**Hand-over note: visit to an event and hotel rental firm**

They hire out equipment by the week and want a lobby reception robot: armless, on wheels, with two screens and a head that turns to the guest. It greets visitors, reads identity cards (ISO 7810 ID-1) and codes on phones, shows a skin-temperature picture, leads people across the lobby and plays advertisements. We expect 200 a year. It is a mid-price product: cost matters, but it must look good in a hotel.

- **Screens:** a 27 inch upright display (VESA 100 x 100) and a 15.6 inch touch display, the types they already stock as spares.
- **Transport:** it rolls into their existing cases. The bay is 530 mm wide at the base, 700 mm long and 1,650 mm high. Two people handle it, so 75 kg at most.
- **Driving:** at least 0.8 m/s when leading a guest; ramps of 1 in 12; lift and door sills of 10 mm. It must turn round on the spot within a 1,000 mm circle.
- **Head:** turns at least 40° each way.
- **Running:** 5 hours with both screens lit. A full charge within 6 hours while it stays switched on, from a dock it finds itself or from a cord. It must not drive off with the cord in.
- **Rough treatment:** guests push the foot of the large screen with 200 N and lean on the upper screen with 150 N. Nothing may break, and it shouldn't fall over.
- **Surroundings:** indoors, on polished stone and carpet, with glass walls, steps and luggage about.
- **Safety:** a stop control for bystanders. Staff must be able to push the robot away when it is stopped or switched off.
- **Between hires:** their own people change the battery or a computer within 15 minutes, with hexagon keys. Scuffed outer panels should be replaceable singly.

Processes and suppliers are open.

---

**What the lobby asks**

My mass budget is 60 kg, but the pieces add up to about 68 kg, so I calculate with 670 N. A 1 in 12 ramp pulls back with 670 × 0.083 = 56 N. The 150 N lean acts square to the upper screen, 1,103 mm up: 131 N backward and 73 N down. The 200 N push acts 295 mm up.

**Turning and standing on a 510 mm drum**

1. **Two driven wheels under the middle.** The large screen's lower corners lie 191 mm to the side and 367 mm ahead, so they sweep a circle of about 830 mm. A driven axle 185 mm further back would make it about 1,170 mm, which is too much.

2. **A round base.** The case allows 530 mm; 510 leaves 10 each side. A tail behind would steady the robot against a lean, but would swing into people's feet. A round back turns within its own outline. The shorter stance has proved too short for a lean.

3. **Six casters, two sprung wheels.** Fixed wheels would lose grip wherever the casters bridge a dip. Each wheel has two springs of 2.67 N/mm, compressed 26 mm: 139 N, and 180 N with the weight of motor and carrier. The pair grips with 360 × 0.6 = 216 N, and 310 N stays on the casters for standing.

4. **Wheels that slide, not swing.** On a swinging arm, motor torque would lift or press the wheel. Each aluminium carrier slides 10 mm up and down on two steel rods. At full lift a wheel carries 233 N, 50 mm outside the rods; that loads each bush with about 100 N. The rods are 11.75 mm in 12 mm bushes, because polymer bushes close up and two rods share one carrier.

5. **A larger front roller.** It meets a sill alone. Over 10 mm, a 50 mm roller needs a pull of 1.33 times its load, a 65 mm one 1.04 times.

| Axis | Needed | Given |
|---|---|---|
| Each wheel, ramp | 56 N × 0.085 m / 2 = 2.4 N m | 5 N m rated, 12 peak; brake 4 |
| Head | 0.03 kg m² to 60°/s in 0.2 s: 0.16 N m | 1.5 N m rated |

**Carrying a screen that guests push**

6. **Four steel tubes, 25 x 25 x 1.5, welded to cross plates.** A central mast would stand where the harness and the neck's leads run. Under the lean, four separate tubes would each see 131 N × 840 mm / 4 = 27.5 N m, or 28 N/mm².

7. **Two outriggers hold the large display.** The push at its foot puts 36 N m into each: with about 9 more from the display's weight, 46 N/mm² at the upright.

8. **The display hangs from the front.** Screws from behind would be buried by shells and computers. Four studs enter four sockets, locked from the sides. The push pulls each upper stud with 270 N, or 38 N/mm² in its 3 mm neck. The sockets can be set 1.25 mm each way, because a welded frame is never exact.

**A head with leads through its neck**

9. **The servo stands beside the neck.** Directly under the head it would block the cables. A 1:1 toothed belt leaves a 16 mm bore free. A 6005 bearing takes side load and a 51105 the weight. Control ends at 45°, and a pin stops the head at 50°.

**Seeing glass, steps and people**

10. **A laser scanner looks out of a slot in the drum.** Light passes through glass, so three sonars look out under its beam. A depth camera watches ahead, three sonars watch behind, and five floor sensors find edges.

**Running time and stopping**

11. **A 25.6 V, 20 Ah pack, low and behind the axle,** balances the display together with steel ballast. I estimate the load at 92 W: 512 Wh × 0.9 / 92 W = 5.0 h. An 8 A charger leaves 4.4 A beside the robot's own 3.6 A: 20 / 4.4 = 4.5 h.

12. **Stopping and pushing.** Either of two red buttons makes the driver stop the wheels; one second later their supply drops and the brakes fall in. One is on the back, out of easy reach from the front, so the other sits in the band under the touch display. A blue button lifts the brakes while held. The charging plug bridges two pilot contacts, which keep the motor supply off.

**Skins at 200 a year**

13. **Each shell gets the cheapest tool that its shape allows.** Moulds for the waist and torso would be very large for this volume, so these are vacuum formed. The drum is a plain cylinder so that it can be bent from sheet. Only the smaller sculpted pieces are moulded. Skirt, both hatches, back cover, neck lid and crown unscrew singly; the other panels come off only after their neighbours. The front hatch is screwed from outside, because screws from behind would be hidden until the rear hatch is off.

**Making**

- Skirt, waist, torso, back cover, display tray: vacuum-formed ABS, 3 mm, leaning 3° at the seams to leave the plug.
- Drum ring and hatches: ABS, 4 mm, cut flat and bent hot.
- Shoulders, wings, console, head, crown: moulded ABS, 2.5 mm walls with draft; visor in tinted acrylic.
- Eye rings: sintered PA12, which passes light. Ears and pupils: turned acrylic.
- Plates and brackets: laser-cut steel or aluminium, bent at a radius equal to the thickness. Sheet of 3 mm or less gets clinch nuts, or weld nuts at the upper screen's foot.
- Uprights and outriggers: sawn tube. Wheel carriers: milled. Rods, studs and neck: turned.
- Bought: hub motors, casters, pack, driver, computers, displays, sensors, servo, bearings, belt, fans, speakers.

**Assembly**

1. Ballast, casters, wheels, springs and rods go on the chassis plate.
2. Floor sensors, driver, power board, battery tray, posts and stays follow, then the deck with its sensors, skirt and drum ring.
3. The welded frame is bolted on; rack, computers and fans follow. The harness runs down a 124 x 66 mm duct between the uprights. Wheel leads keep a loop for the travel.
4. The neck is built on the bench and bolted on top; shoulders, head and console follow.
5. Waist, trim and torso go on from below upward, then the large display.
6. Service items go last: battery, hatches, neck lid, back cover.

For a battery: four screws in each hatch, two strap screws, and the plugs of dock and pack; the pack's are reached from the front. For a computer: four cover screws, then its own; the top one also needs the fans' bracket off, with two screws.

**Check against the brief**

- Case: met; 510 wide at the base, about 626 long, 1,480 high, in a bay of 530 x 700 x 1,650.
- Turning circle: met, about 830 mm of the 1,000 allowed.
- Mass: 68 kg by estimate, with 75 allowed, to be weighed; over my own budget.
- Speed: met; 101 rpm on 170 mm tyres is 0.90 m/s, against 0.8 asked. It is allowed only forward, with the way found free for 0.6 m; otherwise the limit is 0.4 m/s, and 0.2 m/s backward.
- Ramp: met with the casters as drawn; the slope alone takes 2.4 of the 5 N m, and I estimate 3 to 4 with rolling resistance. At the ramp's foot the wheels hang lower, and grip falls to about 170 N less the guides' friction; on polished stone this is to be tested.
- Sill of 10 mm: missed from a standstill, where I estimate 4 mm because the guides rub. Rolling at 0.2 m/s or more should clear 10 on a dry floor; to be tested, and worse on polished stone. After a stop at a sill on its map the controller must back off and run at it, which isn't in the model yet; whether it then tells the jolt from a knock, which stops the robot, is to be tested.
- Head: met, 45° where 40 are needed.
- Running time: not shown. 5.0 h has no margin, and the units' ratings add up to 84 W before up to 10 W of sound, converter losses, the brakes' 5 W and driving. The load must be measured, and the pack enlarged if it is over 92 W.
- Charging: met for this pack and estimated load, 4.5 h with an 8 A charger; of the 6 h allowed, 1.5 remain for the taper at the end. Finding the dock is to be tested.
- Strength under 200 and 150 N: with the push at mid-width the tubes stay below 50 N/mm², and their steel yields at 235; a push at a corner of the foot, which loads the studs more, has to be worked out. Studs, locking screws, console, glass and welds are to be tested.
- Falling: under the 200 N push it rolls back but doesn't tip. The 150 N lean is **missed**: the front casters lift at about 80 N, and with the wheels blocked it may fall from about 130 N. Unblocked wheels give way first, at about 70 N backward, which is a lean of about 80 N. Its casters must reach further out, behind and to the sides, with floor sensors beyond them to find an edge first, and draw in only for the case. How far, and how ramps, sills, the dock and people's feet then fare, has to be worked out.
- Battery or computer in 15 minutes: to be tested.
- Panels replaceable singly: met for six of them, missed for the rest; whether these may stay as they are is a question for the buyer. The hatches' ends reach about 130 mm past their screws; whether they lie flush there is to be tested.
- Screens: both sizes fit; the cover glasses of the stocked spares are to be checked.
- Stop, cord interlock and pushing away: provided, to be tested. With no charge at all the brakes can't be lifted and only slip, at 2 × 4 N m / 0.085 m = 94 N; that push must be given low on the drum, as at 1.1 m it may tip the robot.
- Carpet: not shown; the drag on it has to be measured against the wheels' torque and grip.
- Reading cards and codes, temperature picture, glass, steps and luggage: to be tested. The reader takes only cards with a contactless chip (ISO 14443); whether the guests' cards have one must be asked of the buyer.
- Cost: not costed; to be worked out for 200 a year, with tools, before release.

Other weak spots: a side push at 1.1 m tips it at 80 to 90 N, until its casters reach further out. Nothing senses a table top at display height, so the map must keep the robot away, which isn't drawn up either; as tables get moved, more sonars must watch the display's whole height, their number to be found by test.

The model below has neither the casters that reach further out, with their floor sensors, nor the sonars for the display's height. It stays unreleased until both are worked out and drawn.

design.py (build123d, millimetres) builds the pieces and their assembly, and ends with product, the parts list, where each made piece names the folder of its shop programs. Its other words: bodies: what moves as one, the first standing still; joins: how the copies of a body hold; joints: a tree, each at 0 in the pose drawn; stops: copies that meet at the end of a range; couples: gears, screws, belts and cables; rolls: how it runs on the floor; springs: their two ends; cables: drawn only; order: each copy with the way it comes from, and how far; show: about six seconds of the product at work; along: threaded on before the wire is fixed; yearly: how many are made in a year; spec: the ratings, loads, sizes and flows of such a product; drives: what moves each axis. Part 1 of 4:

FILE: design.py
"""Lobby reception robot: a two-wheeled base, a waisted body with two screens, and a head that turns."""

import math
from functools import cache

from build123d import *


# ---------------------------------------------------------------- the outside
SKIRT_D, SKIRT_Z, SKIRT_EDGE, SKIRT_OPENING, RIM_SCREW_R = 473, 18, 6, 455, 244
DRUM_D, DRUM_WALL, DRUM_Z0, DRUM_Z1 = 510, 4, 72, 349
SLOT_Z0, SLOT_Z1, SLOT_BACK = 255, 296, -16  # the lidar looks out here
RANGE_Z, RANGE_PITCH, RANGE_D = 237, 28, 8
SWITCH_ANGLE, SOCKET_ANGLE, SWITCH_Z, SWITCH_D, SOCKET_D = 99, 81, 290, 20, 20
CONTACT_ANGLES, CONTACT_Z, CONTACT_D, RECEIVER_Z = (96, 84), 125, 24, 160
CONTACT_KEY = 10, 8  # the contact's shoulder: diameter, and across its flats
SONAR_Z, SONAR_D, SONAR_ANGLES = 322, 22, (50, 90, 130)
SHELL, SEAM = 3, 0.5
FORM_DRAFT = 3  # the shells lean by this at their seams, to come off the plugs
WAIST_Z0, TRIM_Z, TRIM_T, TRIM_W, TORSO_Z1 = 350, 762, 8, 16, 1110
# Behind the seams, lips, tongues and formers hold the shells' edges in line
SEAM_PLAY, FORMER_T, FORMER_IN, FORMER_Z, FORMER_FLANK = 0.3, 8, 20, 1062, 145
WAIST_FORMER, FORMER_SCREW_YS, FORMER_SCREW_IN, FORMER_PILOT = (-140, 80), (-100, 20), 10, 2.3
TONGUE, TONGUE_ANGLES, SEAM_LUG, SEAM_LUG_ZS = (10, 20, 9), (30, 150, 190, 230, 310, 350), (36, 12), (965, 985)
YOKE_RIB, YOKE_RIB_YS, HEAD_LAP = (7, 1.3, 6), (-40, 5, 50), 3
WAIST_TURN, WAIST_EDGE = 10, 45  # the plane on which a waist shell ends: open behind, for the back cover
COVER_W, COVER_GAP, VENT_D, VENT_PITCH, INLET_Z = 184, 0.3, 7, 11, 440
SPEAKER_X, SPEAKER_Z, SPEAKER_PITCH = 112, 690, 76  # in the front of the waist, behind the portrait display
# rows: level, half width, front, widest line, back, fullness in front and behind
BODY = [
    (290, 267, -258, 4, 271, 2, 2),
    (350, 255, -255, 0, 255, 2, 2),
    (410, 240, -253, -8, 236, 2.05, 2.05),
    (470, 225, -251, -20, 216, 2.15, 2.15),
    (530, 214, -250, -33, 200, 2.25, 2.25),
    (590, 206, -247, -45, 189, 2.35, 2.3),
    (650, 201, -241, -54, 182, 2.45, 2.35),
    (710, 198, -232, -60, 178, 2.55, 2.4),
    (770, 195, -222, -63, 175, 2.7, 2.45),
    (830, 192, -211, -64, 173, 2.8, 2.45),
    (890, 189, -200, -63, 171, 2.9, 2.45),
    (950, 186, -188, -59, 169, 2.9, 2.45),
    (1010, 184, -167, -51, 167, 2.9, 2.45),
    (1070, 183, -138, -40, 164, 2.8, 2.45),
    (1130, 182, -105, -26, 160, 2.7, 2.45),
    (1190, 181, -72, -10, 155, 2.6, 2.45),
]
YOKE = [
    (1095, 183, -200, -34, 163, 3.2, 2.45),
    (1111, 182, -200, -31, 161, 3.2, 2.45),
    (1127, 181, -199, -32, 157, 3.2, 2.45),
    (1143, 179, -197, -37, 150, 3.2, 2.45),
    (1157, 175, -193, -45, 139, 3.2, 2.45),
    (1169, 168, -187, -54, 125, 3.2, 2.45),
    (1177, 158, -178, -62, 109, 3.2, 2.45),
    (1182, 144, -166, -68, 92, 3.2, 2.45),
]
COLLAR_D, COLLAR_Z, COLLAR_WELL, COLLAR_BORE, COLLAR_SCREW_R = 142, 1200, 120, 72, 43
YOKE_FLAT = 0.15  # on the yoke's rim, under the left wing: the gate is cut off flush there
LID_W, LID_Y, LID_SCREW = 194, 82, (72, 128)
WALL, DRAFT, PLAY = 2.5, 1, 0.4  # mouldings
INSIDE_R = WALL / 2  # in the corners where their walls meet
SHUT_OFF = 5  # the lean of the steps on which a mould's halves shut
# A wing fans out from a point ahead of the chest screen. rows: angle, reach, height of its ridge
WING_HUB, WING_WEB, WING_ROOT, WING_RIDGE, WING_EDGE = (-215, 1085), 187, 148, 24, 1
WING = [(46, 148, 188), (37, 164, 191), (28, 184, 199), (19, 213, 211), (10, 250, 224), (1, 266, 229), (-8, 266, 230), (-17, 261, 229), (-26, 256, 227),
        (-35, 249, 224), (-44, 237, 221), (-53, 223, 218), (-62, 210, 215), (-71, 199, 212), (-80, 191, 210), (-89, 186, 207), (-98, 183, 200), (-107, 180, 180)]
WING_BOSSES = [(-37, 1085), (-47, 1030), (-56, 975)]
FACE_W, FACE_DEPTH, RIM, GLASS_R, GLASS_T = 382, 45, 4, 4, 3
GLASS_W = FACE_W - 2 * RIM
CONSOLE_BLEND, GLASS_PLAY = 1.5, 1
GASKET_W, GASKET_T, GASKET_FITTED = 6, 1.5, 1  # under the chest screen's glass
GLASS_SEAT = GLASS_T + GASKET_FITTED
DISPLAY_FOOT, DISPLAY_LEAN, DISPLAY_H, DISPLAY_ACTIVE = (-366, 295), 11, 640, (336, 598)
TRAY_RIM, TRAY_SLOPE, TRAY_EDGE = 22, 50, 8
TRAY_GAP = 2  # to the console and the wings, for the tolerance of the welded frame
BAND_H, BAND_LEAN = 80, 7
CHEST_LEAN, CHEST_H, CHEST_ACTIVE = 29, 230, (344, 194)
SCANNER_X, SCANNER_DOWN, SCANNER_WINDOW, READER_X = 128, 44, (20, 9), -120
HEAD_W, HEAD_D, HEAD_H, HEAD_Z, HEAD_FULL = 282, 252, 220, 1309, 2.6
HEAD_ROOF, ROOF_DRAFT, HEAD_MOUTH, ROOF_HOLE = 104, 1.2, 90, 20
VISOR_W, VISOR_H, VISOR_FULL, VISOR_T, TAPE, GLUE = 216, 157, 3, 1.5, 0.1, 0.2
VISOR_CHAMFER = 0.7  # behind its rim, which would run out to a sharp edge
GATE_FLAT = 0.5  # at each end of the visor: room for what is left of the gate
EYE_X, EYE_Y, EYE_Z, EYE_D, PUPIL_D, EYE_SLANT, EYE_TURN, EYE_LENGTH = 50, -120.5, 13, 60, 48, 11.5, 20, 17
EAR_D, EAR_X, EAR_LENGTH = 80, 143, 17
# rows of the crown, from its face backward: y, half width, height over the middle of the head
CROWN_FOOT, CROWN_FULL, CROWN_FRONT, CROWN_BLEND = 61, 7, 3.5, 3
CROWN = [(-76, 80, 171), (-54, 80, 170), (-32, 80, 166), (-10, 80, 158), (12, 79, 146), (34, 78, 128), (56, 76, 104), (78, 73, 78)]
WINDOW_W, WINDOW_Z0, WINDOW_Z1, WINDOW_ARCH, WINDOW_T, WINDOW_LEDGE = 134, 108, 161, 5, 2, 3

# ---------------------------------------------------------------- the base
THIN, SHEET, PLATE, LEAD_IN = 2, 3, 5, 0.5
EDGE = 9  # from a screw to the edge of its flange
CLEAR, SHELL_HOLE = {3: 3.4, 4: 4.5, 5: 5.5, 6: 6.6, 8: 9}, 5.5
NUT_HOLE = {3: 4.2, 4: 5.4, 5: 6.4}  # for self-clinching nuts
SETTING_HOLE = 7.5  # under a flanged M5 screw: the piece is set up to 1.25 each way
CHASSIS_D, CHASSIS_Z = 500, 76
FLOOR_Z, DECK_Z = CHASSIS_Z + PLATE, SLOT_Z0 - SHEET
TRACK, WHEEL_D, WHEEL_W, AXLE_D, AXLE_FLAT = 360, 170, 45, 16, 7
# Each hub motor is clamped in a carrier that slides upright on two rods, so that driving and braking don't change the wheel's load.
GUIDE_X, GUIDE_Y, TRAVEL = 130, 45, 10
SLIDE_W, SLIDE_H, SLIDE_END, SLIDE_WEB = 28, 70, 14, 22
ROD_D, BUSH_D, BUSH_FLANGE, BUFFER_D, BUFFER_T = 12, 14, 1, 20, 5
CAP_T, CAP_L, CAP_PITCH = 10, 44, 30
SLIDE_Z = FLOOR_Z + BUFFER_T + TRAVEL + BUSH_FLANGE
# Two springs of 2.7 N/mm and its own weight press each wheel on the floor with 180 N; the other 310 N stand on the casters.
SPRING_D, SPRING_WIRE, SPRING_COILS, SPRING_L, SPRING_FREE = 28, 2.5, 9, 78, 104
SPRING_Z = SLIDE_Z + SLIDE_H
BUMP_Z = SPRING_Z + BUSH_FLANGE + TRAVEL
CORNER_CASTER, REAR_CASTER_Y, FRONT_CASTER_Y, CASTER_TRAIL = (148, 111), 185, -179, 15
CASTER_PLATE, CASTER_PITCH, SWIVEL_D = (50, 40), (38, 28), 34
ROLLER, FRONT_ROLLER = (50, 8, 16), (65, 5, 8)  # diameter; how far the ball race and the fork's crown lie under the chassis
POST, FRONT_POST, REAR_POST = 20, (90, -55), (165, 155)
BATTERY, BATTERY_Y, BATTERY_PLAY, BATTERY_LIP, BATTERY_STOP = (244.4, 122.4, 140), 142, 0.6, 14, (60, 130)
BATTERY_EARS = (134, 112), (134, 175)
STRAP_W, STRAP_Z, STRAP_LIP, FOAM_T, FOAM_FITTED = 30, 202, (160, 20), 6, 4
BALLAST, BALLAST_Y, BALLAST_PITCH = (210, 70, 25), 112, 140
DRIVER, DRIVER_Y, UNIT_FOOT = (150, 97, 31), -2, 2.5
BOARD, BOARD_Y, BOARD_POSTS, BOARD_PITCH, BOARD_LIFT, BOARD_T = (270, 104), -135, (-130, -55, 43, 130), 94, 10, 1.6
FUSE_PEG = -61, 18.6  # of the main fuse's holder
# the plugs stand in two rows, which are reached through the front hatch
PLUG_Y, PLUGS = 36, {"charge": -121, "dock": -106, "panel": -90, "battery": -70, "driver": -41, "quick stop": -25, "stop": -14, "signals": 1, "controller": 17, "display": 43,
                     "player": 63, "servo": 75, "computer": 95, "navigator": 114, "amplifier": 125}
REAR_PLUG_Y, REAR_PLUGS = -29, {"brakes": -122, "release": -104, "pilot": -70}
PLUG_PLACES = {name: (x, y) for y, row in ((PLUG_Y, PLUGS), (REAR_PLUG_Y, REAR_PLUGS)) for name, x in row.items()}
LIDAR_Y, LIDAR_D, LIDAR_BASE, LIDAR_PITCH, LIDAR_TOP = -140, 70, 76, 56, 289
# Three sonars look forward out of the lidar's slot, under its beam: they find the glass that light goes through.
FRONT_SONAR, FRONT_SONAR_ANGLES, FRONT_SONAR_R, FRONT_SONAR_FOOT, FRONT_SONAR_PITCH, FRONT_SONAR_LEAD = (20, 36, 14), (250, 270, 290), 242, 30, 24, 10
CAMERA, CAMERA_Y, CAMERA_PITCH = (84, 24, 26), -233, 50
SHELF_Z, SHELF_W, SHELF_SCREWS = RANGE_Z - CAMERA[2] / 2, 90, (124, 50)
CLIFF_ANGLES, CLIFF_PITCH, CLIFF_WINDOW, CLIFF_H = (225, 270, 315, 52, 128), 30, 8, 14  # they look down past the outside of the skirt
HOOD_FOOT = (190, 4)
BLOCK, BLOCK_ANGLES, BROW_ANGLES = (40, 15, 10), (20, 70, 110, 160), (205, 270, 335)
STAY_W, FRONT_STAYS, REAR_STAYS, STAY_FOOT, STAY_HEAD, HATCH_ZS = 24, (210, 330), (30, 150), 30, 13, (110, 225)

# ---------------------------------------------------------------- the frame and the neck
TUBE, TUBE_WALL, UPRIGHT_X, UPRIGHT_YS = 25, 1.5, 90, (10, 100)
FOOT_T, FOOT_FRONT = 8, 147
FOOT_Z = SLOT_Z0 + FOOT_T
LOWER_Z, MIDDLE_Z, UPPER_Z, TOP_Z = 400, TRIM_Z - THIN, 900, 1113
BULKHEAD_W, DUCT, DUCT_R, DUCT_Y, TIE_BAR = 230, (124, 66), 12, 66, (6, 8)
TAB_W, TAB_DROP, TAB_PLAY, TRIM_SCREW_IN = 14, 20, 0.15, 26
FRONT_TAB_X, SIDE_TAB_X, BACK_TAB_X, FLANK_TAB_X = 40, 112, 45, 155
VESA, VESA_DEPTH, VESA_PLATE, STUD_D = 100, 92, (211, 130), 16  # VESA 100 x 100, M4
SOCKET_OD, SOCKET_FLOOR, LOCK_DOWN = 24, 4, 7
RACK_W, RACK_Y, RACK_ZS, RACK_SCREW_X, RAIL, RAIL_ZS = 150, 10, (408, 728), 45, (20, 5), (499, 600)
NAVIGATOR, CONTROLLER, COMPUTER = ((144, 66, 40), 446), ((120, 60, 22), 549), ((144, 100, 32), 672)  # on the rack: size, height of the middle
PLAYER, AMPLIFIER = ((110, 56, 24), (-30, 158)), ((90, 56, 20), (30, 148))  # on the lower bulkhead: size, middle
SPEAKER, SPEAKER_LEGS, CONE, SEAL_W, SEAL_T = (50, 90, 40), 6.5, (52, 32), 7, 8
FAN, FAN_T, FAN_PITCH, FAN_X, FAN_UP, FAN_Y, FAN_FOOT = 60, 15, 50, 35, 42, 134, (60, 116)
STOP_X, STOP_Z, STOP_D = 36, 1040, 22  # the stop button, and opposite it the brakes' release: 22 mm panel holes, IEC 60947-5-1
FRONT_STOP, FRONT_LEAD = (77, -25), (972, 16)  # a second stop button, on the console's band; level and diameter of its lead's hole in the torso's front seam
CHEST_BACK, CHEST_BODY, CHEST_SCREWS, CHEST_RIBS, CHEST_FOOT = 20, (358, 214), (320, 160), (30, 115, 200), (100, -92)
WELD_NUT_HOLE, WELD_COLLAR = 7, (6.9, 0.7)  # DIN 929 M5
SCANNER_PITCH, SCANNER_SEAT = 58, 30
MIC_BOARD, MIC_PITCH, MIC_DOWN, MIC_D = (120, 14, 4), 35, 22, 1.5  # behind the band, where they face the guest
BOSS_D, INSERT_D = 9, 5
PILLAR_L, PILLAR_PITCH = 50, 56
NECK_Z, NECK_D, NECK_H = TOP_Z + SHEET + PILLAR_L, 100, 28
RADIAL, THRUST, THRUST_SUNK = (25, 47, 12), (25, 42, 11), 6  # bearings 6005 and 51105
JOURNAL, SEAT, SHAFT_END = 25.01, 46.99, 24.96  # light press fits of the radial bearing; the pulley slides on
SHAFT_D, SHAFT_BORE, SHAFT_L, FLANGE_D, FLANGE_H, FLANGE_PITCH = 25, 16, 55, 68, 20, 30
FLANGE_Z = NECK_Z + NECK_H - THRUST_SUNK + THRUST[2]
PILOT_D, PILOT_H = 20, 2.5  # centres the head's carrier; the stop pin clocks it
STOP_PIN_R, STOP_PIN_D, STOP_SLOT, STOP_DEPTH, HEAD_STOP, HEAD_RANGE = 27, 6, 7, 4, 50, 45
LEAD_HOLE = 22
PULLEY_TEETH, PULLEY_D, PULLEY_Z, BELT_W, BELT_T, SERVO_Y = 40, 37.4, NECK_Z - 20, 6, 1.3, 96  # 3 mm GT belt, 312 long
SERVO, SERVO_X, SERVO_EARS, SERVO_SEAT, SERVO_FOOT, HORN_PITCH = (40, 20, 36), 10, (50, 10), 15, 48, 14
CARRIER_W, CARRIER_Y, CARRIER_Z = 90, 75, FLANGE_Z + FLANGE_H - HEAD_Z
FACE_BOSSES, WELLS = [(x, z) for x in (-35, 35) for z in (-55, 58)], [(x, z) for x in (-32, 32) for z in (-30, 35)]
LAMP_D, LAMP_PITCH, LAMP_PILOT, LAMP_THREAD, LAMP_PLUG = 62, 24, (2.4, 9), 9, 12
LENS_X, LENS_Z, LENS_Y, LENS_PITCH, CROWN_SEAT, ROOF_SCREW = 22, 132, -45, 22, 154, (28, -26)


# ---------------------------------------------------------------- places and tools of drawing
SIDES = (-1, 1)
ON = (Align.CENTER, Align.CENTER, Align.MIN)
UNDER = (Align.CENTER, Align.CENTER, Align.MAX)
CUT, KEEP = Mode.SUBTRACT, Mode.INTERSECT
BIG = 900


def sin(angle):
    return math.sin(math.radians(angle))


def cos(angle):
    return math.cos(math.radians(angle))


def tan(angle):
    return math.tan(math.radians(angle))


def pair(x, *rest):
    return [(side * x, *rest) for side in SIDES]


def four(width, length, x=0, y=0):
    return [(x + a * width / 2, y + b * length / 2) for a in SIDES for b in SIDES]


def ring(radius, angles):
    return [(radius * cos(a), radius * sin(a)) for a in angles]


def swung(points, angle):
    return [(x * cos(angle) - y * sin(angle), x * sin(angle) + y * cos(angle)) for x, y in points]


def leaning(origin, lean):
    """A face of the front that leans back: x across, y up the face, z out of it."""
    return Plane(origin, x_dir=(1, 0, 0), z_dir=(0, -cos(lean), sin(lean)))


DISPLAY_EDGE = leaning((0, *DISPLAY_FOOT), DISPLAY_LEAN)
DISPLAY = leaning(DISPLAY_EDGE.from_local_coords((0, DISPLAY_H / 2)), DISPLAY_LEAN)
BAND_EDGE = leaning(DISPLAY_EDGE.from_local_coords((0, DISPLAY_H)), BAND_LEAN)
CHEST = leaning(BAND_EDGE.from_local_coords((0, BAND_H)), CHEST_LEAN)
BAND = Plane.XY.rotated((CHEST_LEAN - BAND_LEAN, 0, 0))  # in the console
SCANNER_Y = -SCANNER_DOWN * cos(CHEST_LEAN - BAND_LEAN)
HEAD = Pos(0, 0, HEAD_Z)
BACKWARD = Plane((0, 0, 0), x_dir=(-1, 0, 0), z_dir=(0, 1, 0))

POSTS = pair(*FRONT_POST) + pair(*REAR_POST)
GUIDES = four(2 * GUIDE_X, 2 * GUIDE_Y)
CASTERS = [p for y, in pair(CORNER_CASTER[1]) for p in pair(CORNER_CASTER[0], y)] + [(0, REAR_CASTER_Y), (0, FRONT_CASTER_Y)]
CASTER_HOLES = [p for at in CASTERS for p in four(*CASTER_PITCH, *at)]
FRONT_SONAR_LEADS = ring(FRONT_SONAR_R - FRONT_SONAR_FOOT, FRONT_SONAR_ANGLES)
FRONT_SONAR_HOLES = [p for a in FRONT_SONAR_ANGLES for p in swung([(FRONT_SONAR_R - FRONT_SONAR_FOOT, y) for y, in pair(FRONT_SONAR_PITCH / 2)], a)]
SKIRT_HOLES = ring(RIM_SCREW_R, range(0, 360, 60))
BALLAST_HOLES = pair(BALLAST_PITCH / 2, BALLAST_Y)
BATTERY_HOLES = [p for ear in BATTERY_EARS for p in pair(*ear)]
BOARD_HOLES = [(x, y) for x in BOARD_POSTS for y, in pair(BOARD_PITCH / 2)]
SPACER_HOLES = [(-x, BOARD_Y - y) for x, y in BOARD_HOLES]
DRIVER_HOLES = four(DRIVER[0] - 10, DRIVER[1] - 10, 0, DRIVER_Y)
CLIFFS = ring(RIM_SCREW_R, CLIFF_ANGLES)
CLIFF_HOLES = [p for a in CLIFF_ANGLES for p in swung([(RIM_SCREW_R, y) for y, in pair(CLIFF_PITCH / 2)], a)]
# the stays of the hatches: where the web stands, and the way that it faces
STAYS = list(zip(ring(DRUM_D / 2 - DRUM_WALL - PLAY, FRONT_STAYS + REAR_STAYS), FRONT_STAYS + REAR_STAYS))
STAY_FEET, STAY_HEADS = ([(x - back * cos(a), y - back * sin(a)) for (x, y), a in STAYS] for back in (STAY_FOOT, STAY_HEAD))
RACK_SCREWS = [p for z in RAIL_ZS for p in pair(RACK_SCREW_X, z)]
UPRIGHTS = [p for y in UPRIGHT_YS for p in pair(UPRIGHT_X, y)]
COLLAR_HOLES = ring(COLLAR_SCREW_R, range(0, 360, 90))
SERVO_HOLES = [(SERVO_X + x, SERVO_Y) for x, in pair(SERVO_FOOT)]


def drill(points, d, plane=Plane.XY, depth=None):
    """Drills to subtract: right through, or from the plane down to a depth."""
    with BuildPart() as drills:
        with BuildSketch(plane):
            with Locations(*points):
                Circle(d / 2)
        extrude(amount=-(depth or BIG), both=not depth)
    return drills.part


def strip(corners, t, plane, width):
    """Sheet of thickness t, bent at a radius of t along a middle line with these corners."""
    line = [Vector(c) for c in corners]
    ways = [(b - a).normalized() for a, b in zip(line, line[1:])]
    mitres = [(a + b).rotate(Axis.Z, 90) * (t / 2 / (1 + a.dot(b))) for a, b in zip([ways[0], *ways], [*ways, ways[-1]])]
    with BuildPart() as bent:
        with BuildSketch(plane) as profile:
            Polygon(*[p - m for p, m in zip(line, mitres)], *[p + m for p, m in zip(line, mitres)][::-1], align=None)
            for corner, mitre, a, b in zip(line[1:], mitres[1:], ways, ways[1:]):
                inward = mitre * math.copysign(1, a.cross(b).Z)
                fillet(profile.vertices().sort_by_distance(corner + inward)[0], t)
                fillet(profile.vertices().sort_by_distance(corner - inward)[0], 2 * t)
        extrude(amount=width / 2, both=True)
    return bent.part


def turned(*profile):
    """A round body from its profile of (radius, z) corners."""
    with BuildPart() as body:
        with BuildSketch(Plane.XZ):
            Polygon(*profile, align=None)
        revolve(axis=Axis.Z)
    return body.part


def blind_hole(d, depth):
    """Drilled up from z = 0, with the drill's point."""
    return turned((0, 0), (d / 2, 0), (d / 2, depth), (0, depth + d / 2 / tan(59)))


def meet(solid, start, way):
    """Where a ray from inside a body leaves it, and the outward normal there."""
    hits = solid.find_intersection_points(Axis(start, way))
    return max(hits, key=lambda hit: hit[0].dot(Vector(way)))


def facing(point, normal):
    return Plane(point, z_dir=normal).location


# ---------------------------------------------------------------- sculpted bodies
def arch(height, start, widest, end, full_start, full_end, draft=0, fade=3, count=20):
    """Points of half a section that stands on the x axis. Fullness 2 is an ellipse, 7 nearly square."""
    points = []
    for k in range(count + 1):
        c, s = cos(180 * k / count), round(sin(180 * k / count), 9)
        full, side = (full_start, start) if c > 0 else (full_end, end)
        r = (abs(c) ** full + s**full) ** (-1 / full)
        lean = tan(draft) * height * r * s * (1 - r * s) ** fade * r * c
        points.append((widest + (side - widest) * r * abs(c) + lean, height * r * s))
    return points


def inset(sections, wall):
    """The sections (plane, points) of the surface that lies one wall inside the given one."""
    grid = [[plane.from_local_coords(p) for p in points] for plane, points in sections]
    across = lambda row, k: row[min(k + 1, len(row) - 1)] - row[max(k - 1, 0)]
    inner = []
    for i, (plane, points) in enumerate(sections):
        normals = [across([row[k] for row in grid], i).cross(across(grid[i], k)).normalized() for k in range(len(points))]
        normals = [Vector(n.dot(plane.x_dir), n.dot(plane.y_dir), n.dot(plane.z_dir)) for n in normals]
        way = wall * math.copysign(1, normals[len(points) // 2].Y)
        lift = way * sum(n.Z for n in normals) / len(normals)
        steps = [(way - lift * n.Z) / (1 - n.Z**2) for n in normals]
        inner.append((plane.offset(-lift), [(x - n.X * s, y and y - n.Y * s) for (x, y), n, s in zip(points, normals, steps)]))
    return inner


def sculpt(sections, wall):
    """A smooth solid through half sections and their mirror images; with a wall, the room inside it."""
    with BuildPart() as solid:
        for plane, points in inset(sections, wall) if wall else sections:
            with BuildSketch(plane):
                with BuildLine():
                    for side in SIDES:
                        add(Edge.make_spline([(x, side * y) for x, y in points], parameters=list(range(len(points)))))
                make_face()
        loft()
    return solid.part


def level(z):
    return Plane((0, 0, z), x_dir=(0, 1, 0), z_dir=(0, 0, 1))


@cache
def body_solid(wall=0):
    return sculpt([(level(z), arch(*row, FORM_DRAFT)) for z, *row in BODY], wall)


@cache
def shoulder_solid(wall=0):
    return sculpt([(level(z), arch(*row, FORM_DRAFT)) for z, *row in YOKE], wall)


@cache
def skull_solid(wall=0):
    """The head from ear to ear."""
    rows = arch(1, -HEAD_W / 2, 0, HEAD_W / 2, HEAD_FULL, HEAD_FULL, count=18)[1:-1]
    return sculpt([(Plane((x, 0, 0), x_dir=(0, 0, 1), z_dir=(1, 0, 0)), arch(k * HEAD_D / 2, -k * HEAD_H / 2, 0, k * HEAD_H / 2, HEAD_FULL, HEAD_FULL, 3 * DRAFT)) for x, k in rows], wall)


@cache
def crown_solid(wall=0):
    return sculpt([(Plane((0, y, CROWN_FOOT), x_dir=(1, 0, 0), z_dir=(0, -1, 0)), arch(top - CROWN_FOOT, -half, 0, half, CROWN_FULL, CROWN_FULL, 2 * DRAFT, 0, 28)) for y, half, top in CROWN], wall)


@cache
def wing_solid(wall=0):
    """The left wing, running on into the torso and the console."""
    with BuildPart() as solid:
        for k, (angle, reach, ridge) in enumerate(WING):
            before, after = WING[max(k - 1, 0)], WING[min(k + 1, len(WING) - 1)]
            turn, crest = math.radians(before[0] - after[0]) * reach, reach - WING_RIDGE
            reach -= wall * math.hypot(1, (before[1] - after[1]) / turn)
            ridge -= wall * math.hypot(1, (before[2] - after[2]) / turn)
            web, root, start = WING_WEB - wall, WING_ROOT - 10 - wall, 30 - wall
            with BuildSketch(Plane((0, *WING_HUB), x_dir=(0, cos(angle), sin(angle)), z_dir=(0, sin(angle), -cos(angle)))):
                with BuildLine():
                    slope = Bezier((start, web), (0.75 * crest, web), (crest - 35, ridge), (crest, ridge))
                    edge = Bezier(slope @ 1, (reach - 2, ridge), (reach, ridge - 12), (reach + 4, root))
                    Polyline(edge @ 1, (start, root), slope @ 0)
                make_face()
        loft()
    return solid.part


def oval(width, height, full):
    with BuildSketch() as sketch:
        with BuildLine():
            half = arch(height / 2, -width / 2, 0, width / 2, full, full, count=16)
            Spline(*half, *[(x, -y) for x, y in half[-2:0:-1]], periodic=True)
        make_face()
    return sketch.sketch


@cache
def shell_seat(x, z, way, wall=0):
    """A point on the front (-1) or back (1) of the body, and the normal there."""
    point, normal = meet(body_solid(), (x, -50, z), (0, way, 0))
    return point - normal * wall, normal


def body_section(z, wall):
    """The body at one level, so far inside its skin, laid on z = 0."""
    cut = Plane.XY.offset(z)
    return cut.to_local_coords(section(body_solid(wall), cut, mode=Mode.PRIVATE).face())


def flank(y, z, wall=0):
    """A point on the left side of the body, and the normal there."""
    return meet(body_solid(wall), (0, y, z), (1, 0, 0))


def tab_seats(z, *tabs):
    """Seats of the screws that go through the shells into the tabs of the bulkhead at z."""
    return [shell_seat(side * x, z - TAB_DROP, way, wall) for x, way, wall in tabs for side in SIDES]


# tabs: x, front or back, and how far inside the body's skin the screw's head bears
FRONT_TAB, SIDE_TAB, BACK_TAB, COVER_TAB = (FRONT_TAB_X, -1, 0), (SIDE_TAB_X, 1, 0), (BACK_TAB_X, 1, 0), (BACK_TAB_X, 1, -SHELL - COVER_GAP)
FLANK_TAB = FLANK_TAB_X, 1, 0


def waist_seats():
    return tab_seats(LOWER_Z, FRONT_TAB, SIDE_TAB) + tab_seats(MIDDLE_Z, FRONT_TAB, SIDE_TAB)


def cover_seats():
    return tab_seats(LOWER_Z, COVER_TAB) + tab_seats(MIDDLE_Z, COVER_TAB)


def torso_seats():
    return tab_seats(UPPER_Z, FRONT_TAB, BACK_TAB, FLANK_TAB) + tab_seats(TOP_Z - SHEET, BACK_TAB, FLANK_TAB)


def trim_holes():
    return [tuple((p - Vector(n.X, n.Y).normalized() * TRIM_SCREW_IN))[:2] for p, n in tab_seats(MIDDLE_Z, FRONT_TAB, SIDE_TAB)]


@cache
def former_holes():
    """Of the screws that tie the left waist shell's former to the trim."""
    return [tuple(p - Vector(n.X, n.Y).normalized() * FORMER_SCREW_IN)[:2] for p, n in (flank(y, TRIM_Z) for y in FORMER_SCREW_YS)]


# ---------------------------------------------------------------- skirt, drum and body shells
SKIRT_H = CHASSIS_Z - SKIRT_Z


def skirt_body(wall):
    """A pan that hangs from a flange, whose top is z = 0."""
    under, floor = wall - SHELL, wall - SKIRT_H
    corners = [(SKIRT_D / 2 - wall + (z + SHELL) * tan(FORM_DRAFT), z) for z in (under, floor)]
    with BuildPart() as body:
        with BuildSketch(Plane.XZ) as profile:
            Polygon((0, floor), *corners[::-1], (CHASSIS_D / 2, under), (CHASSIS_D / 2, SHELL), (0, SHELL), align=None)
            for corner, radius in zip(corners, (SHELL + wall, SKIRT_EDGE - wall)):
                fillet(profile.vertices().sort_by_distance(corner)[0], radius)
        revolve(axis=Axis.Z)
    return body.part


def make_skirt():
    with BuildPart() as skirt:
        add(skirt_body(0))
        add(skirt_body(SHELL), mode=CUT)
        add(drill([(0, 0)], SKIRT_OPENING), mode=CUT)
        add(drill(SKIRT_HOLES, CLEAR[4]), mode=CUT)
        add(drill(CLIFFS, CLIFF_WINDOW), mode=CUT)
    return skirt.part


SLOT_ARC = 2 * math.degrees(math.acos(-2 * SLOT_BACK / DRUM_D))
HATCH_ARC, RANGE_ARC = 180 - math.degrees(2 * SEAM / DRUM_D), math.degrees(2 * RANGE_PITCH / DRUM_D)
# A stretch of the drum's wall is (middle, arc, bottom, top), a hole (angle, height, diameter, flats if it has any). Each of the three: its stretch, windows and holes.
DRUM_RING = (250, 360, SLOT_Z0 + SEAM, DRUM_Z1), [(270, SLOT_ARC, SLOT_Z0, SLOT_Z1)], [
    *[(a, SONAR_Z, SONAR_D) for a in SONAR_ANGLES], (SWITCH_ANGLE, SWITCH_Z, SWITCH_D + 0.3), (SOCKET_ANGLE, SWITCH_Z, SOCKET_D + 0.3)]
FRONT_HATCH = (270, HATCH_ARC, DRUM_Z0, SLOT_Z0), [], [
    *[(a, z, SHELL_HOLE) for a in FRONT_STAYS for z in HATCH_ZS], *[(270 + k * RANGE_ARC, RANGE_Z, RANGE_D) for k in (-1, 0, 1)]]
REAR_HATCH = (90, HATCH_ARC, DRUM_Z0, SLOT_Z0), [], [
    *[(a, z, SHELL_HOLE) for a in REAR_STAYS for z in HATCH_ZS], *[(a, CONTACT_Z, *[size + 0.3 for size in CONTACT_KEY]) for a in CONTACT_ANGLES], (90, RECEIVER_Z, SONAR_D)]


def on_drum(angle, z, inside=0):
    """A place on the drum's skin, or so far inside it, that faces outward."""
    return Plane((*ring(DRUM_D / 2 - inside, [angle])[0], z), x_dir=(-sin(angle), cos(angle), 0), z_dir=(cos(angle), sin(angle), 0)).location


def port(d, flats=None):
    """A round hole, or one with a flat at top and bottom."""
    with BuildSketch() as outline:
        Circle(d / 2)
        if flats:
            Rectangle(2 * d, flats, mode=KEEP)
    return outline.sketch


def drum_wall(stretch, windows, ports):
    with BuildPart() as wall:
        for (middle, arc, z0, z1), t, mode in [(stretch, DRUM_WALL, Mode.ADD), *[(window, 4 * DRUM_WALL, CUT) for window in windows]]:
            with BuildSketch(Plane.XZ.rotated((0, 0, middle - arc / 2))):
                with Locations(((DRUM_D - DRUM_WALL) / 2, (z0 + z1) / 2)):
                    Rectangle(t, z1 - z0)
            revolve(axis=Axis.Z, revolution_arc=arc, mode=mode)
        for angle, z, *size in ports:
            with BuildSketch(Plane(on_drum(angle, z))):
                add(port(*size))
            extrude(amount=2 * DRUM_WALL, both=True, mode=CUT)
    return wall.part


def make_drum():
    """The ring over the lidar's slot."""
    return drum_wall(*DRUM_RING)


def make_front_hatch():
    """It draws off forward, for the fuses, the plugs and the lidar."""
    return drum_wall(*FRONT_HATCH)


def make_rear_hatch():
    """With the dock's contacts and receiver. It draws off backward, for the battery"""
    return drum_wall(*REAR_HATCH)


def make_drum_block():
    """Bonded inside the drum's ring, and screwed down on the deck or on the lidar's hood"""
    radius = DRUM_D / 2 - DRUM_WALL - TAPE
    with BuildPart() as block:
        with BuildSketch():
            with Locations((radius - RIM_SCREW_R, 0)):
                RectangleRounded(2 * BLOCK[1], BLOCK[0], 5)
            with Locations((-RIM_SCREW_R, 0)):
                Circle(radius, mode=KEEP)
            Circle(SHELL_HOLE / 2, mode=CUT)
        extrude(amount=BLOCK[2])
    return block.part


def make_drum_tongue():
    """About the drum's inner top edge, which its step rests on. Bonded there, it stands behind the waist's bottom edge"""
    (width, down, up), step, lean = TONGUE, 0.6, 14
    with BuildPart() as tongue:
        with BuildSketch():
            Polygon((-width, -down), (0, -down), (0, 0), (step, 0), (step, 2), (step - (up - 2) * tan(lean), up), (-width, up), align=None)
        extrude(amount=FORMER_T)
    return tongue.part


def shell_drills(holes):
    with BuildPart() as drills:
        for point, normal, d in holes:
            with Locations(facing(point, normal)):
                Cylinder(d / 2, 8 * SHELL)
    return drills.part


DISPLAY_LEAD, DISPLAY_LEAD_D = (60, -145), 32  # a moulded HDMI plug passes


@cache
def speaker_seat():
    """On the skin of the left waist shell, with y up along it."""
    point, normal = shell_seat(SPEAKER_X, SPEAKER_Z, -1)
    return Plane(point, x_dir=Vector(0, 0, 1).cross(normal), z_dir=normal)


def under_speaker(points, wall=0):
    seat = speaker_seat()
    return [meet(body_solid(wall), seat.from_local_coords((*point, -50)), seat.z_dir)[0] for point in points]


SPEAKER_HOLES = [(0, y) for y, in pair(SPEAKER_PITCH / 2)]
GRILLE = [(column * VENT_PITCH * cos(30), (row - (count - 1) / 2) * VENT_PITCH) for column, count in ((-1, 4), (0, 5), (1, 4)) for row in range(count)]
VENT_FIELD = [(0, 0)] + ring(VENT_PITCH, range(0, 360, 60)) + ring(2 * VENT_PITCH, range(0, 360, 30))


def waist_holes():
    """Of the left shell: point, direction, diameter. Screws, the display's sockets and its lead, the speaker's screws and grille"""
    starts = [(VESA / 2, y, SOCKET_OD + 6) for y in (-VESA / 2, VESA / 2)] + [(*DISPLAY_LEAD, DISPLAY_LEAD_D)]
    through = [(meet(body_solid(), DISPLAY.from_local_coords((x, y, -200)), DISPLAY.z_dir)[0], DISPLAY.z_dir, d) for x, y, d in starts]
    speaker = [(p, speaker_seat().z_dir, d) for points, d in ((SPEAKER_HOLES, SHELL_HOLE), (GRILLE, VENT_D)) for p in under_speaker(points)]
    return [(p, n, SHELL_HOLE) for p, n in waist_seats() if p.X > 0] + through + speaker


@cache
def make_waist_left():
    """Turned so that its two upright edges lie in a plane of constant x."""
    with BuildPart() as shell:
        add(body_solid(), rotation=(0, 0, WAIST_TURN))
        add(body_solid(SHELL), rotation=(0, 0, WAIST_TURN), mode=CUT)
        with Locations((WAIST_EDGE, 0, WAIST_Z0)):
            Box(BIG, BIG, TRIM_Z - SEAM - WAIST_Z0, align=(Align.MIN, Align.CENTER, Align.MIN), mode=KEEP)
        add(shell_drills(waist_holes()), rotation=(0, 0, WAIST_TURN), mode=CUT)
    return shell.part


def make_waist_right():
    with BuildPart() as shell:
        add(make_waist_left())
        mirror(about=Plane.YZ, mode=Mode.REPLACE)
    return shell.part


def vent_holes(x, z, wall):
    """A round field of holes in the back, drilled square to the skin at its middle."""
    return [(shell_seat(x + u, z + v, 1)[0] - Vector(0, wall, 0), shell_seat(x, z, 1)[1], VENT_D) for u, v in VENT_FIELD]


def cover_holes():
    fields = pair(FAN_X, MIDDLE_Z - FAN_UP - 14) + pair(FAN_X, INLET_Z)
    return [(p, n, SHELL_HOLE) for p, n in cover_seats()] + [hole for x, z in fields for hole in vent_holes(x, z, -SHELL - COVER_GAP)]


def make_back_cover():
    """Over the computers, with air inlets below and the fans' outlets above"""
    with BuildPart() as cover:
        add(body_solid(-SHELL - COVER_GAP))
        add(body_solid(-COVER_GAP), mode=CUT)
        with Locations((0, 0, WAIST_Z0)):
            Box(COVER_W, BIG, TRIM_Z - SEAM - WAIST_Z0, align=(Align.CENTER, Align.MIN, Align.MIN), mode=KEEP)
        add(shell_drills(cover_holes()), mode=CUT)
    return cover.part


def trim_ring(outer, t):
    """Half a ring inside this outline, with two lugs."""
    lugs = [(p, hole) for (p, n), hole in zip(tab_seats(MIDDLE_Z, FRONT_TAB, SIDE_TAB), trim_holes()) if p.X > 0]
    inner = body_section(TRIM_Z + TRIM_T / 2, TRIM_W)
    with BuildPart() as trim:
        with BuildSketch():
            add(outer)
            add(inner, mode=CUT)
            for rim, hole in lugs:
                SlotCenterPoint(Vector(hole) * 0.9 + Vector(rim.X, rim.Y) * 0.1, hole, 20)
            add(holes([hole for rim, hole in lugs], CLEAR[4]), mode=CUT)
            add(holes(former_holes(), CLEAR[3]), mode=CUT)
            split(bisect_by=Plane.YZ.offset(SEAM))
        extrude(amount=t, dir=(0, 0, 1))
        fillet([edge for edge in trim.edges().filter_by(Axis.Z) if edge.center().X > 2 * SEAM and inner.outer_wire().distance_to(edge) < 0.01], 3)
    return trim.part


def make_waist_trim():
    """Half of the bright ring between waist and torso."""
    return trim_ring(body_section(TRIM_Z + TRIM_T / 2, 0), TRIM_T)


LIP_Z = TRIM_Z + TRIM_T


def make_trim_lip():
    """Lies on the trim, behind the torso's bottom edge"""
    return trim_ring(body_section(LIP_Z + PLATE, SHELL + SEAM_PLAY), PLATE)


def make_waist_former():
    """Bonded in the top edge of a waist shell, and screwed to the trim"""
    (front, back), (outer, inner) = WAIST_FORMER, (body_section(TRIM_Z, wall) for wall in (SHELL + TAPE, FORMER_IN))
    with BuildPart() as former:
        with BuildSketch():
            add(outer)
            add(inner, mode=CUT)
            with Locations((0, front)):
                Rectangle(BIG, back - front, align=Align.MIN, mode=KEEP)
            add(holes(former_holes(), FORMER_PILOT), mode=CUT)
        extrude(amount=FORMER_T, dir=(0, 0, 1))
    return former.part


def make_torso_former():
    """Bonded in a torso shell between the wing's upper screws, it carries a pull on the wing to the tabs"""
    outer, inner = (body_section(FORMER_Z + FORMER_T, wall) for wall in (SHELL + TAPE, FORMER_IN))
    with BuildSketch() as opening:
        add(inner)
        Rectangle(2 * FORMER_FLANK, BIG, mode=KEEP)
    with BuildPart() as former:
        with BuildSketch():
            add(outer)
            add(opening.sketch, mode=CUT)
            split(bisect_by=Plane.YZ.offset(EDGE))
        extrude(amount=FORMER_T, dir=(0, 0, 1))
    return former.part


def back_seam(z):
    return shell_seat(SEAM, z, 1)[0].Y


def make_seam_lug():
    """About the torso's back seam. One is bonded to each shell, and lies behind the other"""
    top = SEAM_LUG_ZS[0] + FORMER_T
    inside = body_section(top, SHELL + TAPE)
    with BuildPart() as lug:
        with BuildSketch():
            with Locations((0, -back_seam(top))):
                add(inside)
            with Locations((0, -SHELL)):
                Rectangle(SEAM_LUG[0], 2 * SEAM_LUG[1], mode=KEEP)
        extrude(amount=FORMER_T, dir=(0, 0, 1))
    return lug.part


def wing_seats(wall=0):
    return [flank(y, z, wall)[0] for y, z in WING_BOSSES]


def torso_holes():
    """Of the left shell: screws, the wing's screws, a button, and half of the hole for the front stop button's lead"""
    holes = [(p, n, SHELL_HOLE) for p, n in torso_seats() if p.X > 0] + [(p, Vector(1, 0, 0), CLEAR[4]) for p in wing_seats()]
    return holes + [(*shell_seat(STOP_X, STOP_Z, 1), STOP_D + 0.3), (*shell_seat(2 * SEAM, FRONT_LEAD[0], -1), FRONT_LEAD[1])]


@cache
def make_torso_left():
    with BuildPart() as shell:
        add(body_solid())
        add(body_solid(SHELL), mode=CUT)
        with Locations((SEAM, 0, TRIM_Z + TRIM_T + SEAM)):
            Box(BIG, BIG, TORSO_Z1 - TRIM_Z - TRIM_T - SEAM, align=(Align.MIN, Align.CENTER, Align.MIN), mode=KEEP)
        add(shell_drills(torso_holes()), mode=CUT)
    return shell.part


def make_torso_right():
    with BuildPart() as shell:
        add(make_torso_left())
        mirror(about=Plane.YZ, mode=Mode.REPLACE)
    return shell.part


def yoke_body(wall):
    """The shoulders with the neck collar, whose well takes the underside of the head."""
    top, floor = COLLAR_Z - wall, NECK_Z + NECK_H + WALL - wall
    with BuildPart() as body:
        add(shoulder_solid(wall))
        add(turned((0, COLLAR_Z - 30), (COLLAR_D / 2 + 4 - wall, COLLAR_Z - 30), (COLLAR_D / 2 - wall, top), (COLLAR_WELL / 2 + wall, top), (COLLAR_WELL / 2 - 2 + wall, floor), (0, floor)))
        fillet(body.edges().filter_by(GeomType.CIRCLE).sort_by(Axis.Z)[:2], INSIDE_R + wall)
        fillet(body.edges().filter_by(GeomType.CIRCLE).sort_by(Axis.Z)[-2:], INSIDE_R + WALL - wall)
    return body.part


def screw_wells(seats, wall):
    """Wells in a moulding, whose floors stand on the seats"""
    with BuildPart() as wells:
        with Locations(*[seat * Pos(0, 0, WALL - wall) for seat in seats]):
            Cone(5 + wall * 0.8, 5 + wall * 0.8 + 60 * tan(DRAFT), 60, align=ON)
        if not wall:
            fillet(wells.edges().filter_by(GeomType.CIRCLE).group_by(SortBy.RADIUS)[0], INSIDE_R)
    return wells.part


def well_roots(room):
    """The edges along which the wells meet the shell."""
    return [edge for edge in room.faces().filter_by(GeomType.CONE).edges() if edge in room.faces().filter_by(GeomType.BSPLINE).edges()]


LID_SEATS = [Pos(x, y, TOP_Z + SHEET) for x, y in pair(*LID_SCREW)]


def lid_outline(gap):
    with BuildPart() as outline:
        with BuildSketch(Plane.XY.offset(TORSO_Z1)):
            with Locations((0, LID_Y + gap)):
                RectangleRounded(LID_W - 2 * gap, LID_W, 10 - gap, align=(Align.CENTER, Align.MIN))
        extrude(amount=COLLAR_Z - TORSO_Z1, taper=DRAFT)
    return outline.part


def make_neck_lid():
    """In the back of the shoulders. With it and the back of the head off, a straight driver reaches all screws of the neck's servo"""
    with BuildPart() as room:
        add(shoulder_solid(WALL))
        add(screw_wells(LID_SEATS, WALL), mode=CUT)
        fillet(well_roots(room), INSIDE_R)
    with BuildPart() as lid:
        add(shoulder_solid())
        add(room.part, mode=CUT)
        add(lid_outline(SEAM), mode=KEEP)
        split(bisect_by=Plane.XY.offset(TORSO_Z1 + 2 * SEAM))
        add(screw_wells(LID_SEATS, 0), mode=CUT)
        add(drill(pair(*LID_SCREW), CLEAR[4], Plane.XY.offset(TOP_Z)), mode=CUT)
    return lid.part


def yoke_ribs():
    """Inside the flanks. Each ends in a tongue behind the torso's top edge"""
    width, t, drop = YOKE_RIB
    rim = Plane.XY.offset(TORSO_Z1 + 2 * SEAM)
    middles = [p for y in YOKE_RIB_YS for p in pair(flank(y + t / 2, TORSO_Z1, SHELL + SEAM_PLAY)[0].X - width / 2, y)]
    with BuildPart() as ribs:
        with BuildSketch(rim):
            with Locations(*[(x + math.copysign(width / 2, x), y) for x, y in middles]):
                Rectangle(2 * width, t)
        extrude(amount=COLLAR_Z - TORSO_Z1, taper=-DRAFT / 2)
        add(shoulder_solid(WALL / 2), mode=KEEP)
        with BuildSketch(rim):
            with Locations(*middles):
                Rectangle(width, t)
        extrude(amount=-drop, taper=DRAFT)
    return ribs.part


def make_yoke():
    with BuildPart() as yoke:
        add(yoke_body(0))
        add(yoke_body(WALL), mode=CUT)
        add(lid_outline(0), mode=CUT)
        split(bisect_by=Plane.XY.offset(TORSO_Z1 + 2 * SEAM))
        split(bisect_by=CHEST.offset(-FACE_DEPTH - PLAY), keep=Keep.BOTTOM)
        split(bisect_by=Plane.YZ.offset(YOKE[1][1] - YOKE_FLAT), keep=Keep.BOTTOM)
        add(drill([(0, 0)], COLLAR_BORE, Plane.XY.offset(COLLAR_Z)), mode=CUT)
        add(drill(COLLAR_HOLES, CLEAR[4], Plane.XY.offset(COLLAR_Z)), mode=CUT)
        add(yoke_ribs())
    return yoke.part


CONSOLE_SIDE = FACE_W / 2 + FACE_DEPTH * tan(DRAFT)


def wing_feather():
    """Taken off where the wing would run out to a knife edge on the console's side"""
    side = CONSOLE_SIDE + PLAY + WING_EDGE
    full = section(wing_solid(), Plane.YZ.offset(side), mode=Mode.PRIVATE)
    with BuildPart() as feather:
        with Locations(CHEST.offset(-FACE_DEPTH - PLAY)):
            Box(2 * side, BIG, BIG / 2, align=ON)
        extrude(full, amount=2 * WING_EDGE, dir=(-1, 0, 0), mode=CUT)
    return feather.part

def wing_clearance(play, lean=0):
    """The console and the display's tray, which the wing lies against, and all that is further in than its root. In the mould, the console's back and the tray's front lean."""
    half, side, back = CONSOLE_SIDE + play, FACE_W / 2 + TRAY_GAP, -FACE_DEPTH - play
    with BuildPart() as room:
        with BuildSketch(CHEST * Plane.XZ):
            Polygon((WING_ROOT, back), (half, back + (half - WING_ROOT) * tan(lean)), (half, BIG / 2), (WING_ROOT, BIG / 2), align=None)
        extrude(amount=BIG / 2, both=True)
        with BuildSketch(DISPLAY * Plane.XZ):
            Polygon((0, side * tan(lean)), (0, -FACE_DEPTH - TRAY_GAP), (side - TRAY_SLOPE, -FACE_DEPTH - TRAY_GAP), (side, -TRAY_RIM - TRAY_GAP), (side, 0), align=None)
        extrude(amount=DISPLAY_H / 2 + RIM + TRAY_GAP, both=True)
        with Locations((0, 0, WING_HUB[1])):
            Box(2 * (WING_ROOT + play), BIG, BIG)
    return room.part


@cache
def make_wing_left():
    with BuildPart() as wing:
        add(wing_solid())
        add(wing_solid(WALL), mode=CUT)
        for other in (wing_clearance(PLAY), wing_feather(), body_solid(-PLAY), shoulder_solid(-PLAY - TAPE)):
            add(other, mode=CUT)
        for seat in wing_seats():  # bosses for heat-set inserts
            add(boss(seat + Vector(1.5 * TAPE, 0, 0), (1, 0, 0), wing_solid(WALL / 2)))
    return wing.part


def make_wing_right():
    with BuildPart() as wing:
        add(make_wing_left())
        mirror(about=Plane.YZ, mode=Mode.REPLACE)
    return wing.part


def boss(seat, way, mid_wall, d=BOSS_D, hole=INSERT_D):
    """A cored boss for an insert, from its seat into the middle of a wall."""
    length = (meet(mid_wall, seat, way)[0] - Vector(seat)).length
    floor = length - 0.8 * WALL
    with BuildPart() as body:
        with Locations(facing(seat, way)):
            add(turned((hole / 2, 0), (d / 2, 0), (d / 2 + (length + d) * tan(DRAFT), length + d), (0, length + d), (0, floor), (hole / 2 - (floor - 6) * tan(DRAFT), floor), (hole / 2, 6)))
        add(mid_wall, mode=KEEP)
    return body.part


# ---------------------------------------------------------------- the two screens' housings
def tray_body(wall):
    """Made by rounding off a hipped core."""
    width, height = FACE_W - 2 * TRAY_EDGE, DISPLAY_H + 2 * RIM - 2 * TRAY_EDGE
    with BuildPart() as body:
        for z, narrower in ((2 * TRAY_EDGE, -2 * TRAY_EDGE * tan(FORM_DRAFT)), (TRAY_EDGE - TRAY_RIM, (TRAY_RIM - TRAY_EDGE) * tan(FORM_DRAFT)), (TRAY_EDGE - FACE_DEPTH, TRAY_SLOPE)):
            with BuildSketch(Plane.XY.offset(z)):
                Rectangle(width - 2 * narrower, height - 2 * narrower)
        loft(ruled=True)
        offset(amount=TRAY_EDGE - wall)
    return body.part


def make_display_tray():
    with BuildPart() as tray:
        add(tray_body(0))
        add(tray_body(SHELL), mode=CUT)
        split(bisect_by=Plane.XY, keep=Keep.BOTTOM)
        add(drill(four(VESA, VESA), CLEAR[4]), mode=CUT)
        add(drill(pair(*DISPLAY_LEAD), DISPLAY_LEAD_D), mode=CUT)
    return tray.part


CONSOLE_FOOT = Plane(BAND.from_local_coords((0, RIM + TRAY_GAP - BAND_H)), x_dir=(1, 0, 0), z_dir=(0, cos(CHEST_LEAN - DISPLAY_LEAN), sin(CHEST_LEAN - DISPLAY_LEAN)))


def console_body(wall, top):
    with BuildPart() as body:
        with BuildSketch(Plane.XY.offset(-top)):
            with Locations((0, CHEST_H + RIM - wall)):
                RectangleRounded(FACE_W - 2 * wall, CHEST_H + 2 * BAND_H, GLASS_R + RIM - wall, align=(Align.CENTER, Align.MAX))
        extrude(amount=-FACE_DEPTH - 10, taper=-DRAFT)
        split(bisect_by=BAND.offset(-wall), keep=Keep.BOTTOM)
    return body.part


def console_room(wall):
    """Behind the band, and under the ledge that the glass lies on."""
    with BuildPart() as room:
        add(console_body(wall, 0))
        with Locations((0, -GLASS_PLAY - wall, -GLASS_SEAT - wall)):
            Box(BIG, BIG, BIG, align=(Align.CENTER, Align.MIN, Align.MIN), mode=CUT)
    return room.part


def make_console(drilled=True):
    """The frame of the chest screen, and the band under it with card reader, stop button and code scanner."""
    with BuildPart() as room:
        add(console_room(WALL))
        band, ledge = (room.faces().filter_by(plane).sort_by(Axis.Z)[-1] for plane in (BAND, Plane.XY))
        step = ledge.edges().sort_by(Axis.Y)[0]
        fillet([edge for edge in room.edges() if edge != step and (edge.center().Z > -GLASS_SEAT - 2 * WALL or edge in band.edges().filter_by(Axis.X, reverse=True))], INSIDE_R)
    with BuildPart() as console:
        add(console_body(0, 0))
        fillet([edge for face in console.faces() if face.normal_at().Z > 0.5 for edge in face.edges() if abs(edge.center().Y) > 0.01 and edge.center().Z > -FACE_DEPTH], CONSOLE_BLEND)
        add(room.part, mode=CUT)
        with BuildSketch():
            with Locations((0, CHEST_H / 2)):
                RectangleRounded(GLASS_W + 2 * GLASS_PLAY, CHEST_H + 2 * GLASS_PLAY, GLASS_R + GLASS_PLAY)
        extrude(amount=-GLASS_SEAT, taper=DRAFT / 2, mode=CUT)
        fillet(console.faces().filter_by(Plane.XY).sort_by(Axis.Z)[-2].edges(), GLASS_PLAY - TAPE)  # beside the gasket
        with BuildSketch(Plane.XY.offset(-CHEST_BACK)):  # ribs for the chest plate
            with Locations(*[p for y in CHEST_RIBS for p in pair(FACE_W / 2 - 5.5, y)]):
                Rectangle(8, 1.4)
        extrude(amount=CHEST_BACK - GLASS_SEAT - 1, taper=-DRAFT / 2)
        for x in (SCANNER_X - SCANNER_PITCH / 2, SCANNER_X + SCANNER_PITCH / 2):
            add(boss((x, SCANNER_Y, -SCANNER_SEAT), (0, 0, 1), console_body(WALL / 2, GLASS_T), 7, 4))
        with BuildSketch():
            with Locations((0, CHEST_H / 2)):
                RectangleRounded(CHEST_BODY[0] + 2, CHEST_BODY[1] + 2, GLASS_R)
            with Locations((SCANNER_X, SCANNER_Y)):
                RectangleRounded(*SCANNER_WINDOW, 2)
        extrude(amount=-FACE_DEPTH, mode=CUT)
        split(bisect_by=Plane.XY.offset(-FACE_DEPTH))
        split(bisect_by=CONSOLE_FOOT)
        if drilled:
            add(drill(MIC_HOLES, MIC_D, BAND.offset(WALL), 3 * WALL), mode=CUT)
            add(drill([FRONT_STOP], STOP_D + 0.3, BAND.offset(WALL), 3 * WALL), mode=CUT)
    return console.part


MIC_HOLES = [(k * MIC_PITCH, -MIC_DOWN) for k in (-1.5, -0.5, 0.5, 1.5)]


def make_screen_gasket():
    """Self-adhesive foam on the console's ledge"""
    with BuildPart() as gasket:
        with BuildSketch():
            RectangleRounded(GLASS_W, CHEST_H, GLASS_R)
            RectangleRounded(GLASS_W - 2 * GASKET_W, CHEST_H - 2 * GASKET_W, GLASS_R, mode=CUT)
        extrude(amount=GASKET_T)
    return gasket.part


# ---------------------------------------------------------------- the head, about its middle
@cache
def head_body(wall):
    """With a flat roof under the crown."""
    with BuildPart() as body:
        add(skull_solid(wall))
        with BuildSketch(Plane.YZ):
            eaves = HEAD_ROOF - wall - HEAD_D / 2 * tan(ROOF_DRAFT)
            Polygon((-HEAD_D / 2, eaves), (0, HEAD_ROOF - wall), (HEAD_D / 2, eaves), (HEAD_D / 2, HEAD_H), (-HEAD_D / 2, HEAD_H), align=None)
        extrude(amount=HEAD_W, both=True, mode=CUT)
    return body.part


def head_openings(ear_play=TAPE):
    """For the ears, the neck and the crown's leads."""
    with BuildPart() as openings:
        for side in SIDES:
            with Locations(facing((side * (EAR_X - 2 * EAR_LENGTH), 0, 0), (side, 0, 0))):
                Cylinder(EAR_D / 2 + ear_play, HEAD_W / 2, align=ON)
        for side, d in zip(SIDES, (HEAD_MOUTH, ROOF_HOLE)):
            with Locations(facing((0, 0, side * (HEAD_ROOF - 12)), (0, 0, side))):
                Cylinder(d / 2, HEAD_H / 2, align=ON)
    return openings.part


def head_lap(wall, y):
    """The head's section at y, so far inside its skin, up to where the front's lip stands on the floor of the back's rebate"""
    return extrude(section(head_body(wall), BACKWARD.offset(y), mode=Mode.PRIVATE), amount=HEAD_LAP - SEAM / 2 - y, dir=(0, 1, 0), mode=Mode.PRIVATE)


def head_rebate():
    return head_lap(WALL / 2 - TAPE / 2, SEAM / 4)


def visor_prism(grow):
    return extrude(Plane.XZ * oval(VISOR_W + 2 * grow, VISOR_H + 2 * grow, VISOR_FULL), amount=HEAD_D, dir=(0, -1, 0), mode=Mode.PRIVATE)


def face_body(wall):
    """The head, with the recess that the visor lies in."""
    with BuildPart() as recess:
        add(visor_prism(0.7 * wall + PLAY / 2))
        add(skull_solid(wall + VISOR_T + TAPE), mode=CUT)
    return head_body(wall).cut(recess.part)


def roof_slots():
    """For the screws of the cameras' bracket, hidden by the crown"""
    half, length = CLEAR[4] / 2, HEAD_LAP - ROOF_SCREW[1]
    flare = length * tan(SHUT_OFF)
    with BuildPart() as slots:
        with BuildSketch(Plane.XY.offset(HEAD_ROOF - 2 * WALL)):
            with Locations(*pair(*ROOF_SCREW)):
                Polygon((-half, 0), (half, 0), (half + flare, length), (-half - flare, length), align=None)
                Circle(half)
        extrude(amount=3 * WALL)
    return slots.part


def make_head_front():
    with BuildPart() as lip:
        add(head_lap(WALL / 2 + TAPE, -SEAM / 2))
        add(head_lap(WALL - TAPE, -SEAM / 2), mode=CUT)
    with BuildPart() as shell:
        add(face_body(0))
        add(face_body(WALL), mode=CUT)
        split(bisect_by=Plane.XZ.offset(SEAM / 2))
        add(lip.part)
        add(head_openings(), mode=CUT)
        add(drill(pair(EYE_X, EYE_Z), EYE_D + 2 * GLUE, Plane.XZ), mode=CUT)
        for x, z in FACE_BOSSES:
            add(boss((x, -CARRIER_Y, z), (0, -1, 0), skull_solid(WALL / 2 + VISOR_T + TAPE)))
        add(roof_slots(), mode=CUT)
    return shell.part


HEAD_SEATS = [facing((x, CARRIER_Y, z), (0, 1, 0)) for x, z in WELLS]


def make_head_back():
    with BuildPart() as room:
        add(head_body(WALL))
        add(screw_wells(HEAD_SEATS, WALL), mode=CUT)
        fillet(well_roots(room), INSIDE_R)
    with BuildPart() as shell:
        add(head_body(0))
        add(room.part, mode=CUT)
        split(bisect_by=BACKWARD.offset(SEAM / 2))
        add(head_rebate(), mode=CUT)
        add(head_openings(PLAY), mode=CUT)
        add(screw_wells(HEAD_SEATS, 0), mode=CUT)
        add(drill(WELLS, CLEAR[4], Plane.XZ), mode=CUT)
    return shell.part


def make_visor():
    with BuildPart() as visor:
        add(skull_solid())
        add(visor_prism(0), mode=KEEP)
        add(skull_solid(VISOR_T), mode=CUT)
        chamfer(visor.faces().sort_by_distance((0, 0, 0))[0].edges(), VISOR_CHAMFER)
        Box(VISOR_W - 2 * GATE_FLAT, BIG, BIG, mode=KEEP)
        add(drill(pair(EYE_X, EYE_Z), EYE_D + 3 * GLUE, Plane.XZ), mode=CUT)
    return visor.part


EYE_FACE = Plane.XY.rotated((0, EYE_SLANT, 0))
PUPIL_RIM, PUPIL_H = 1.5, 4
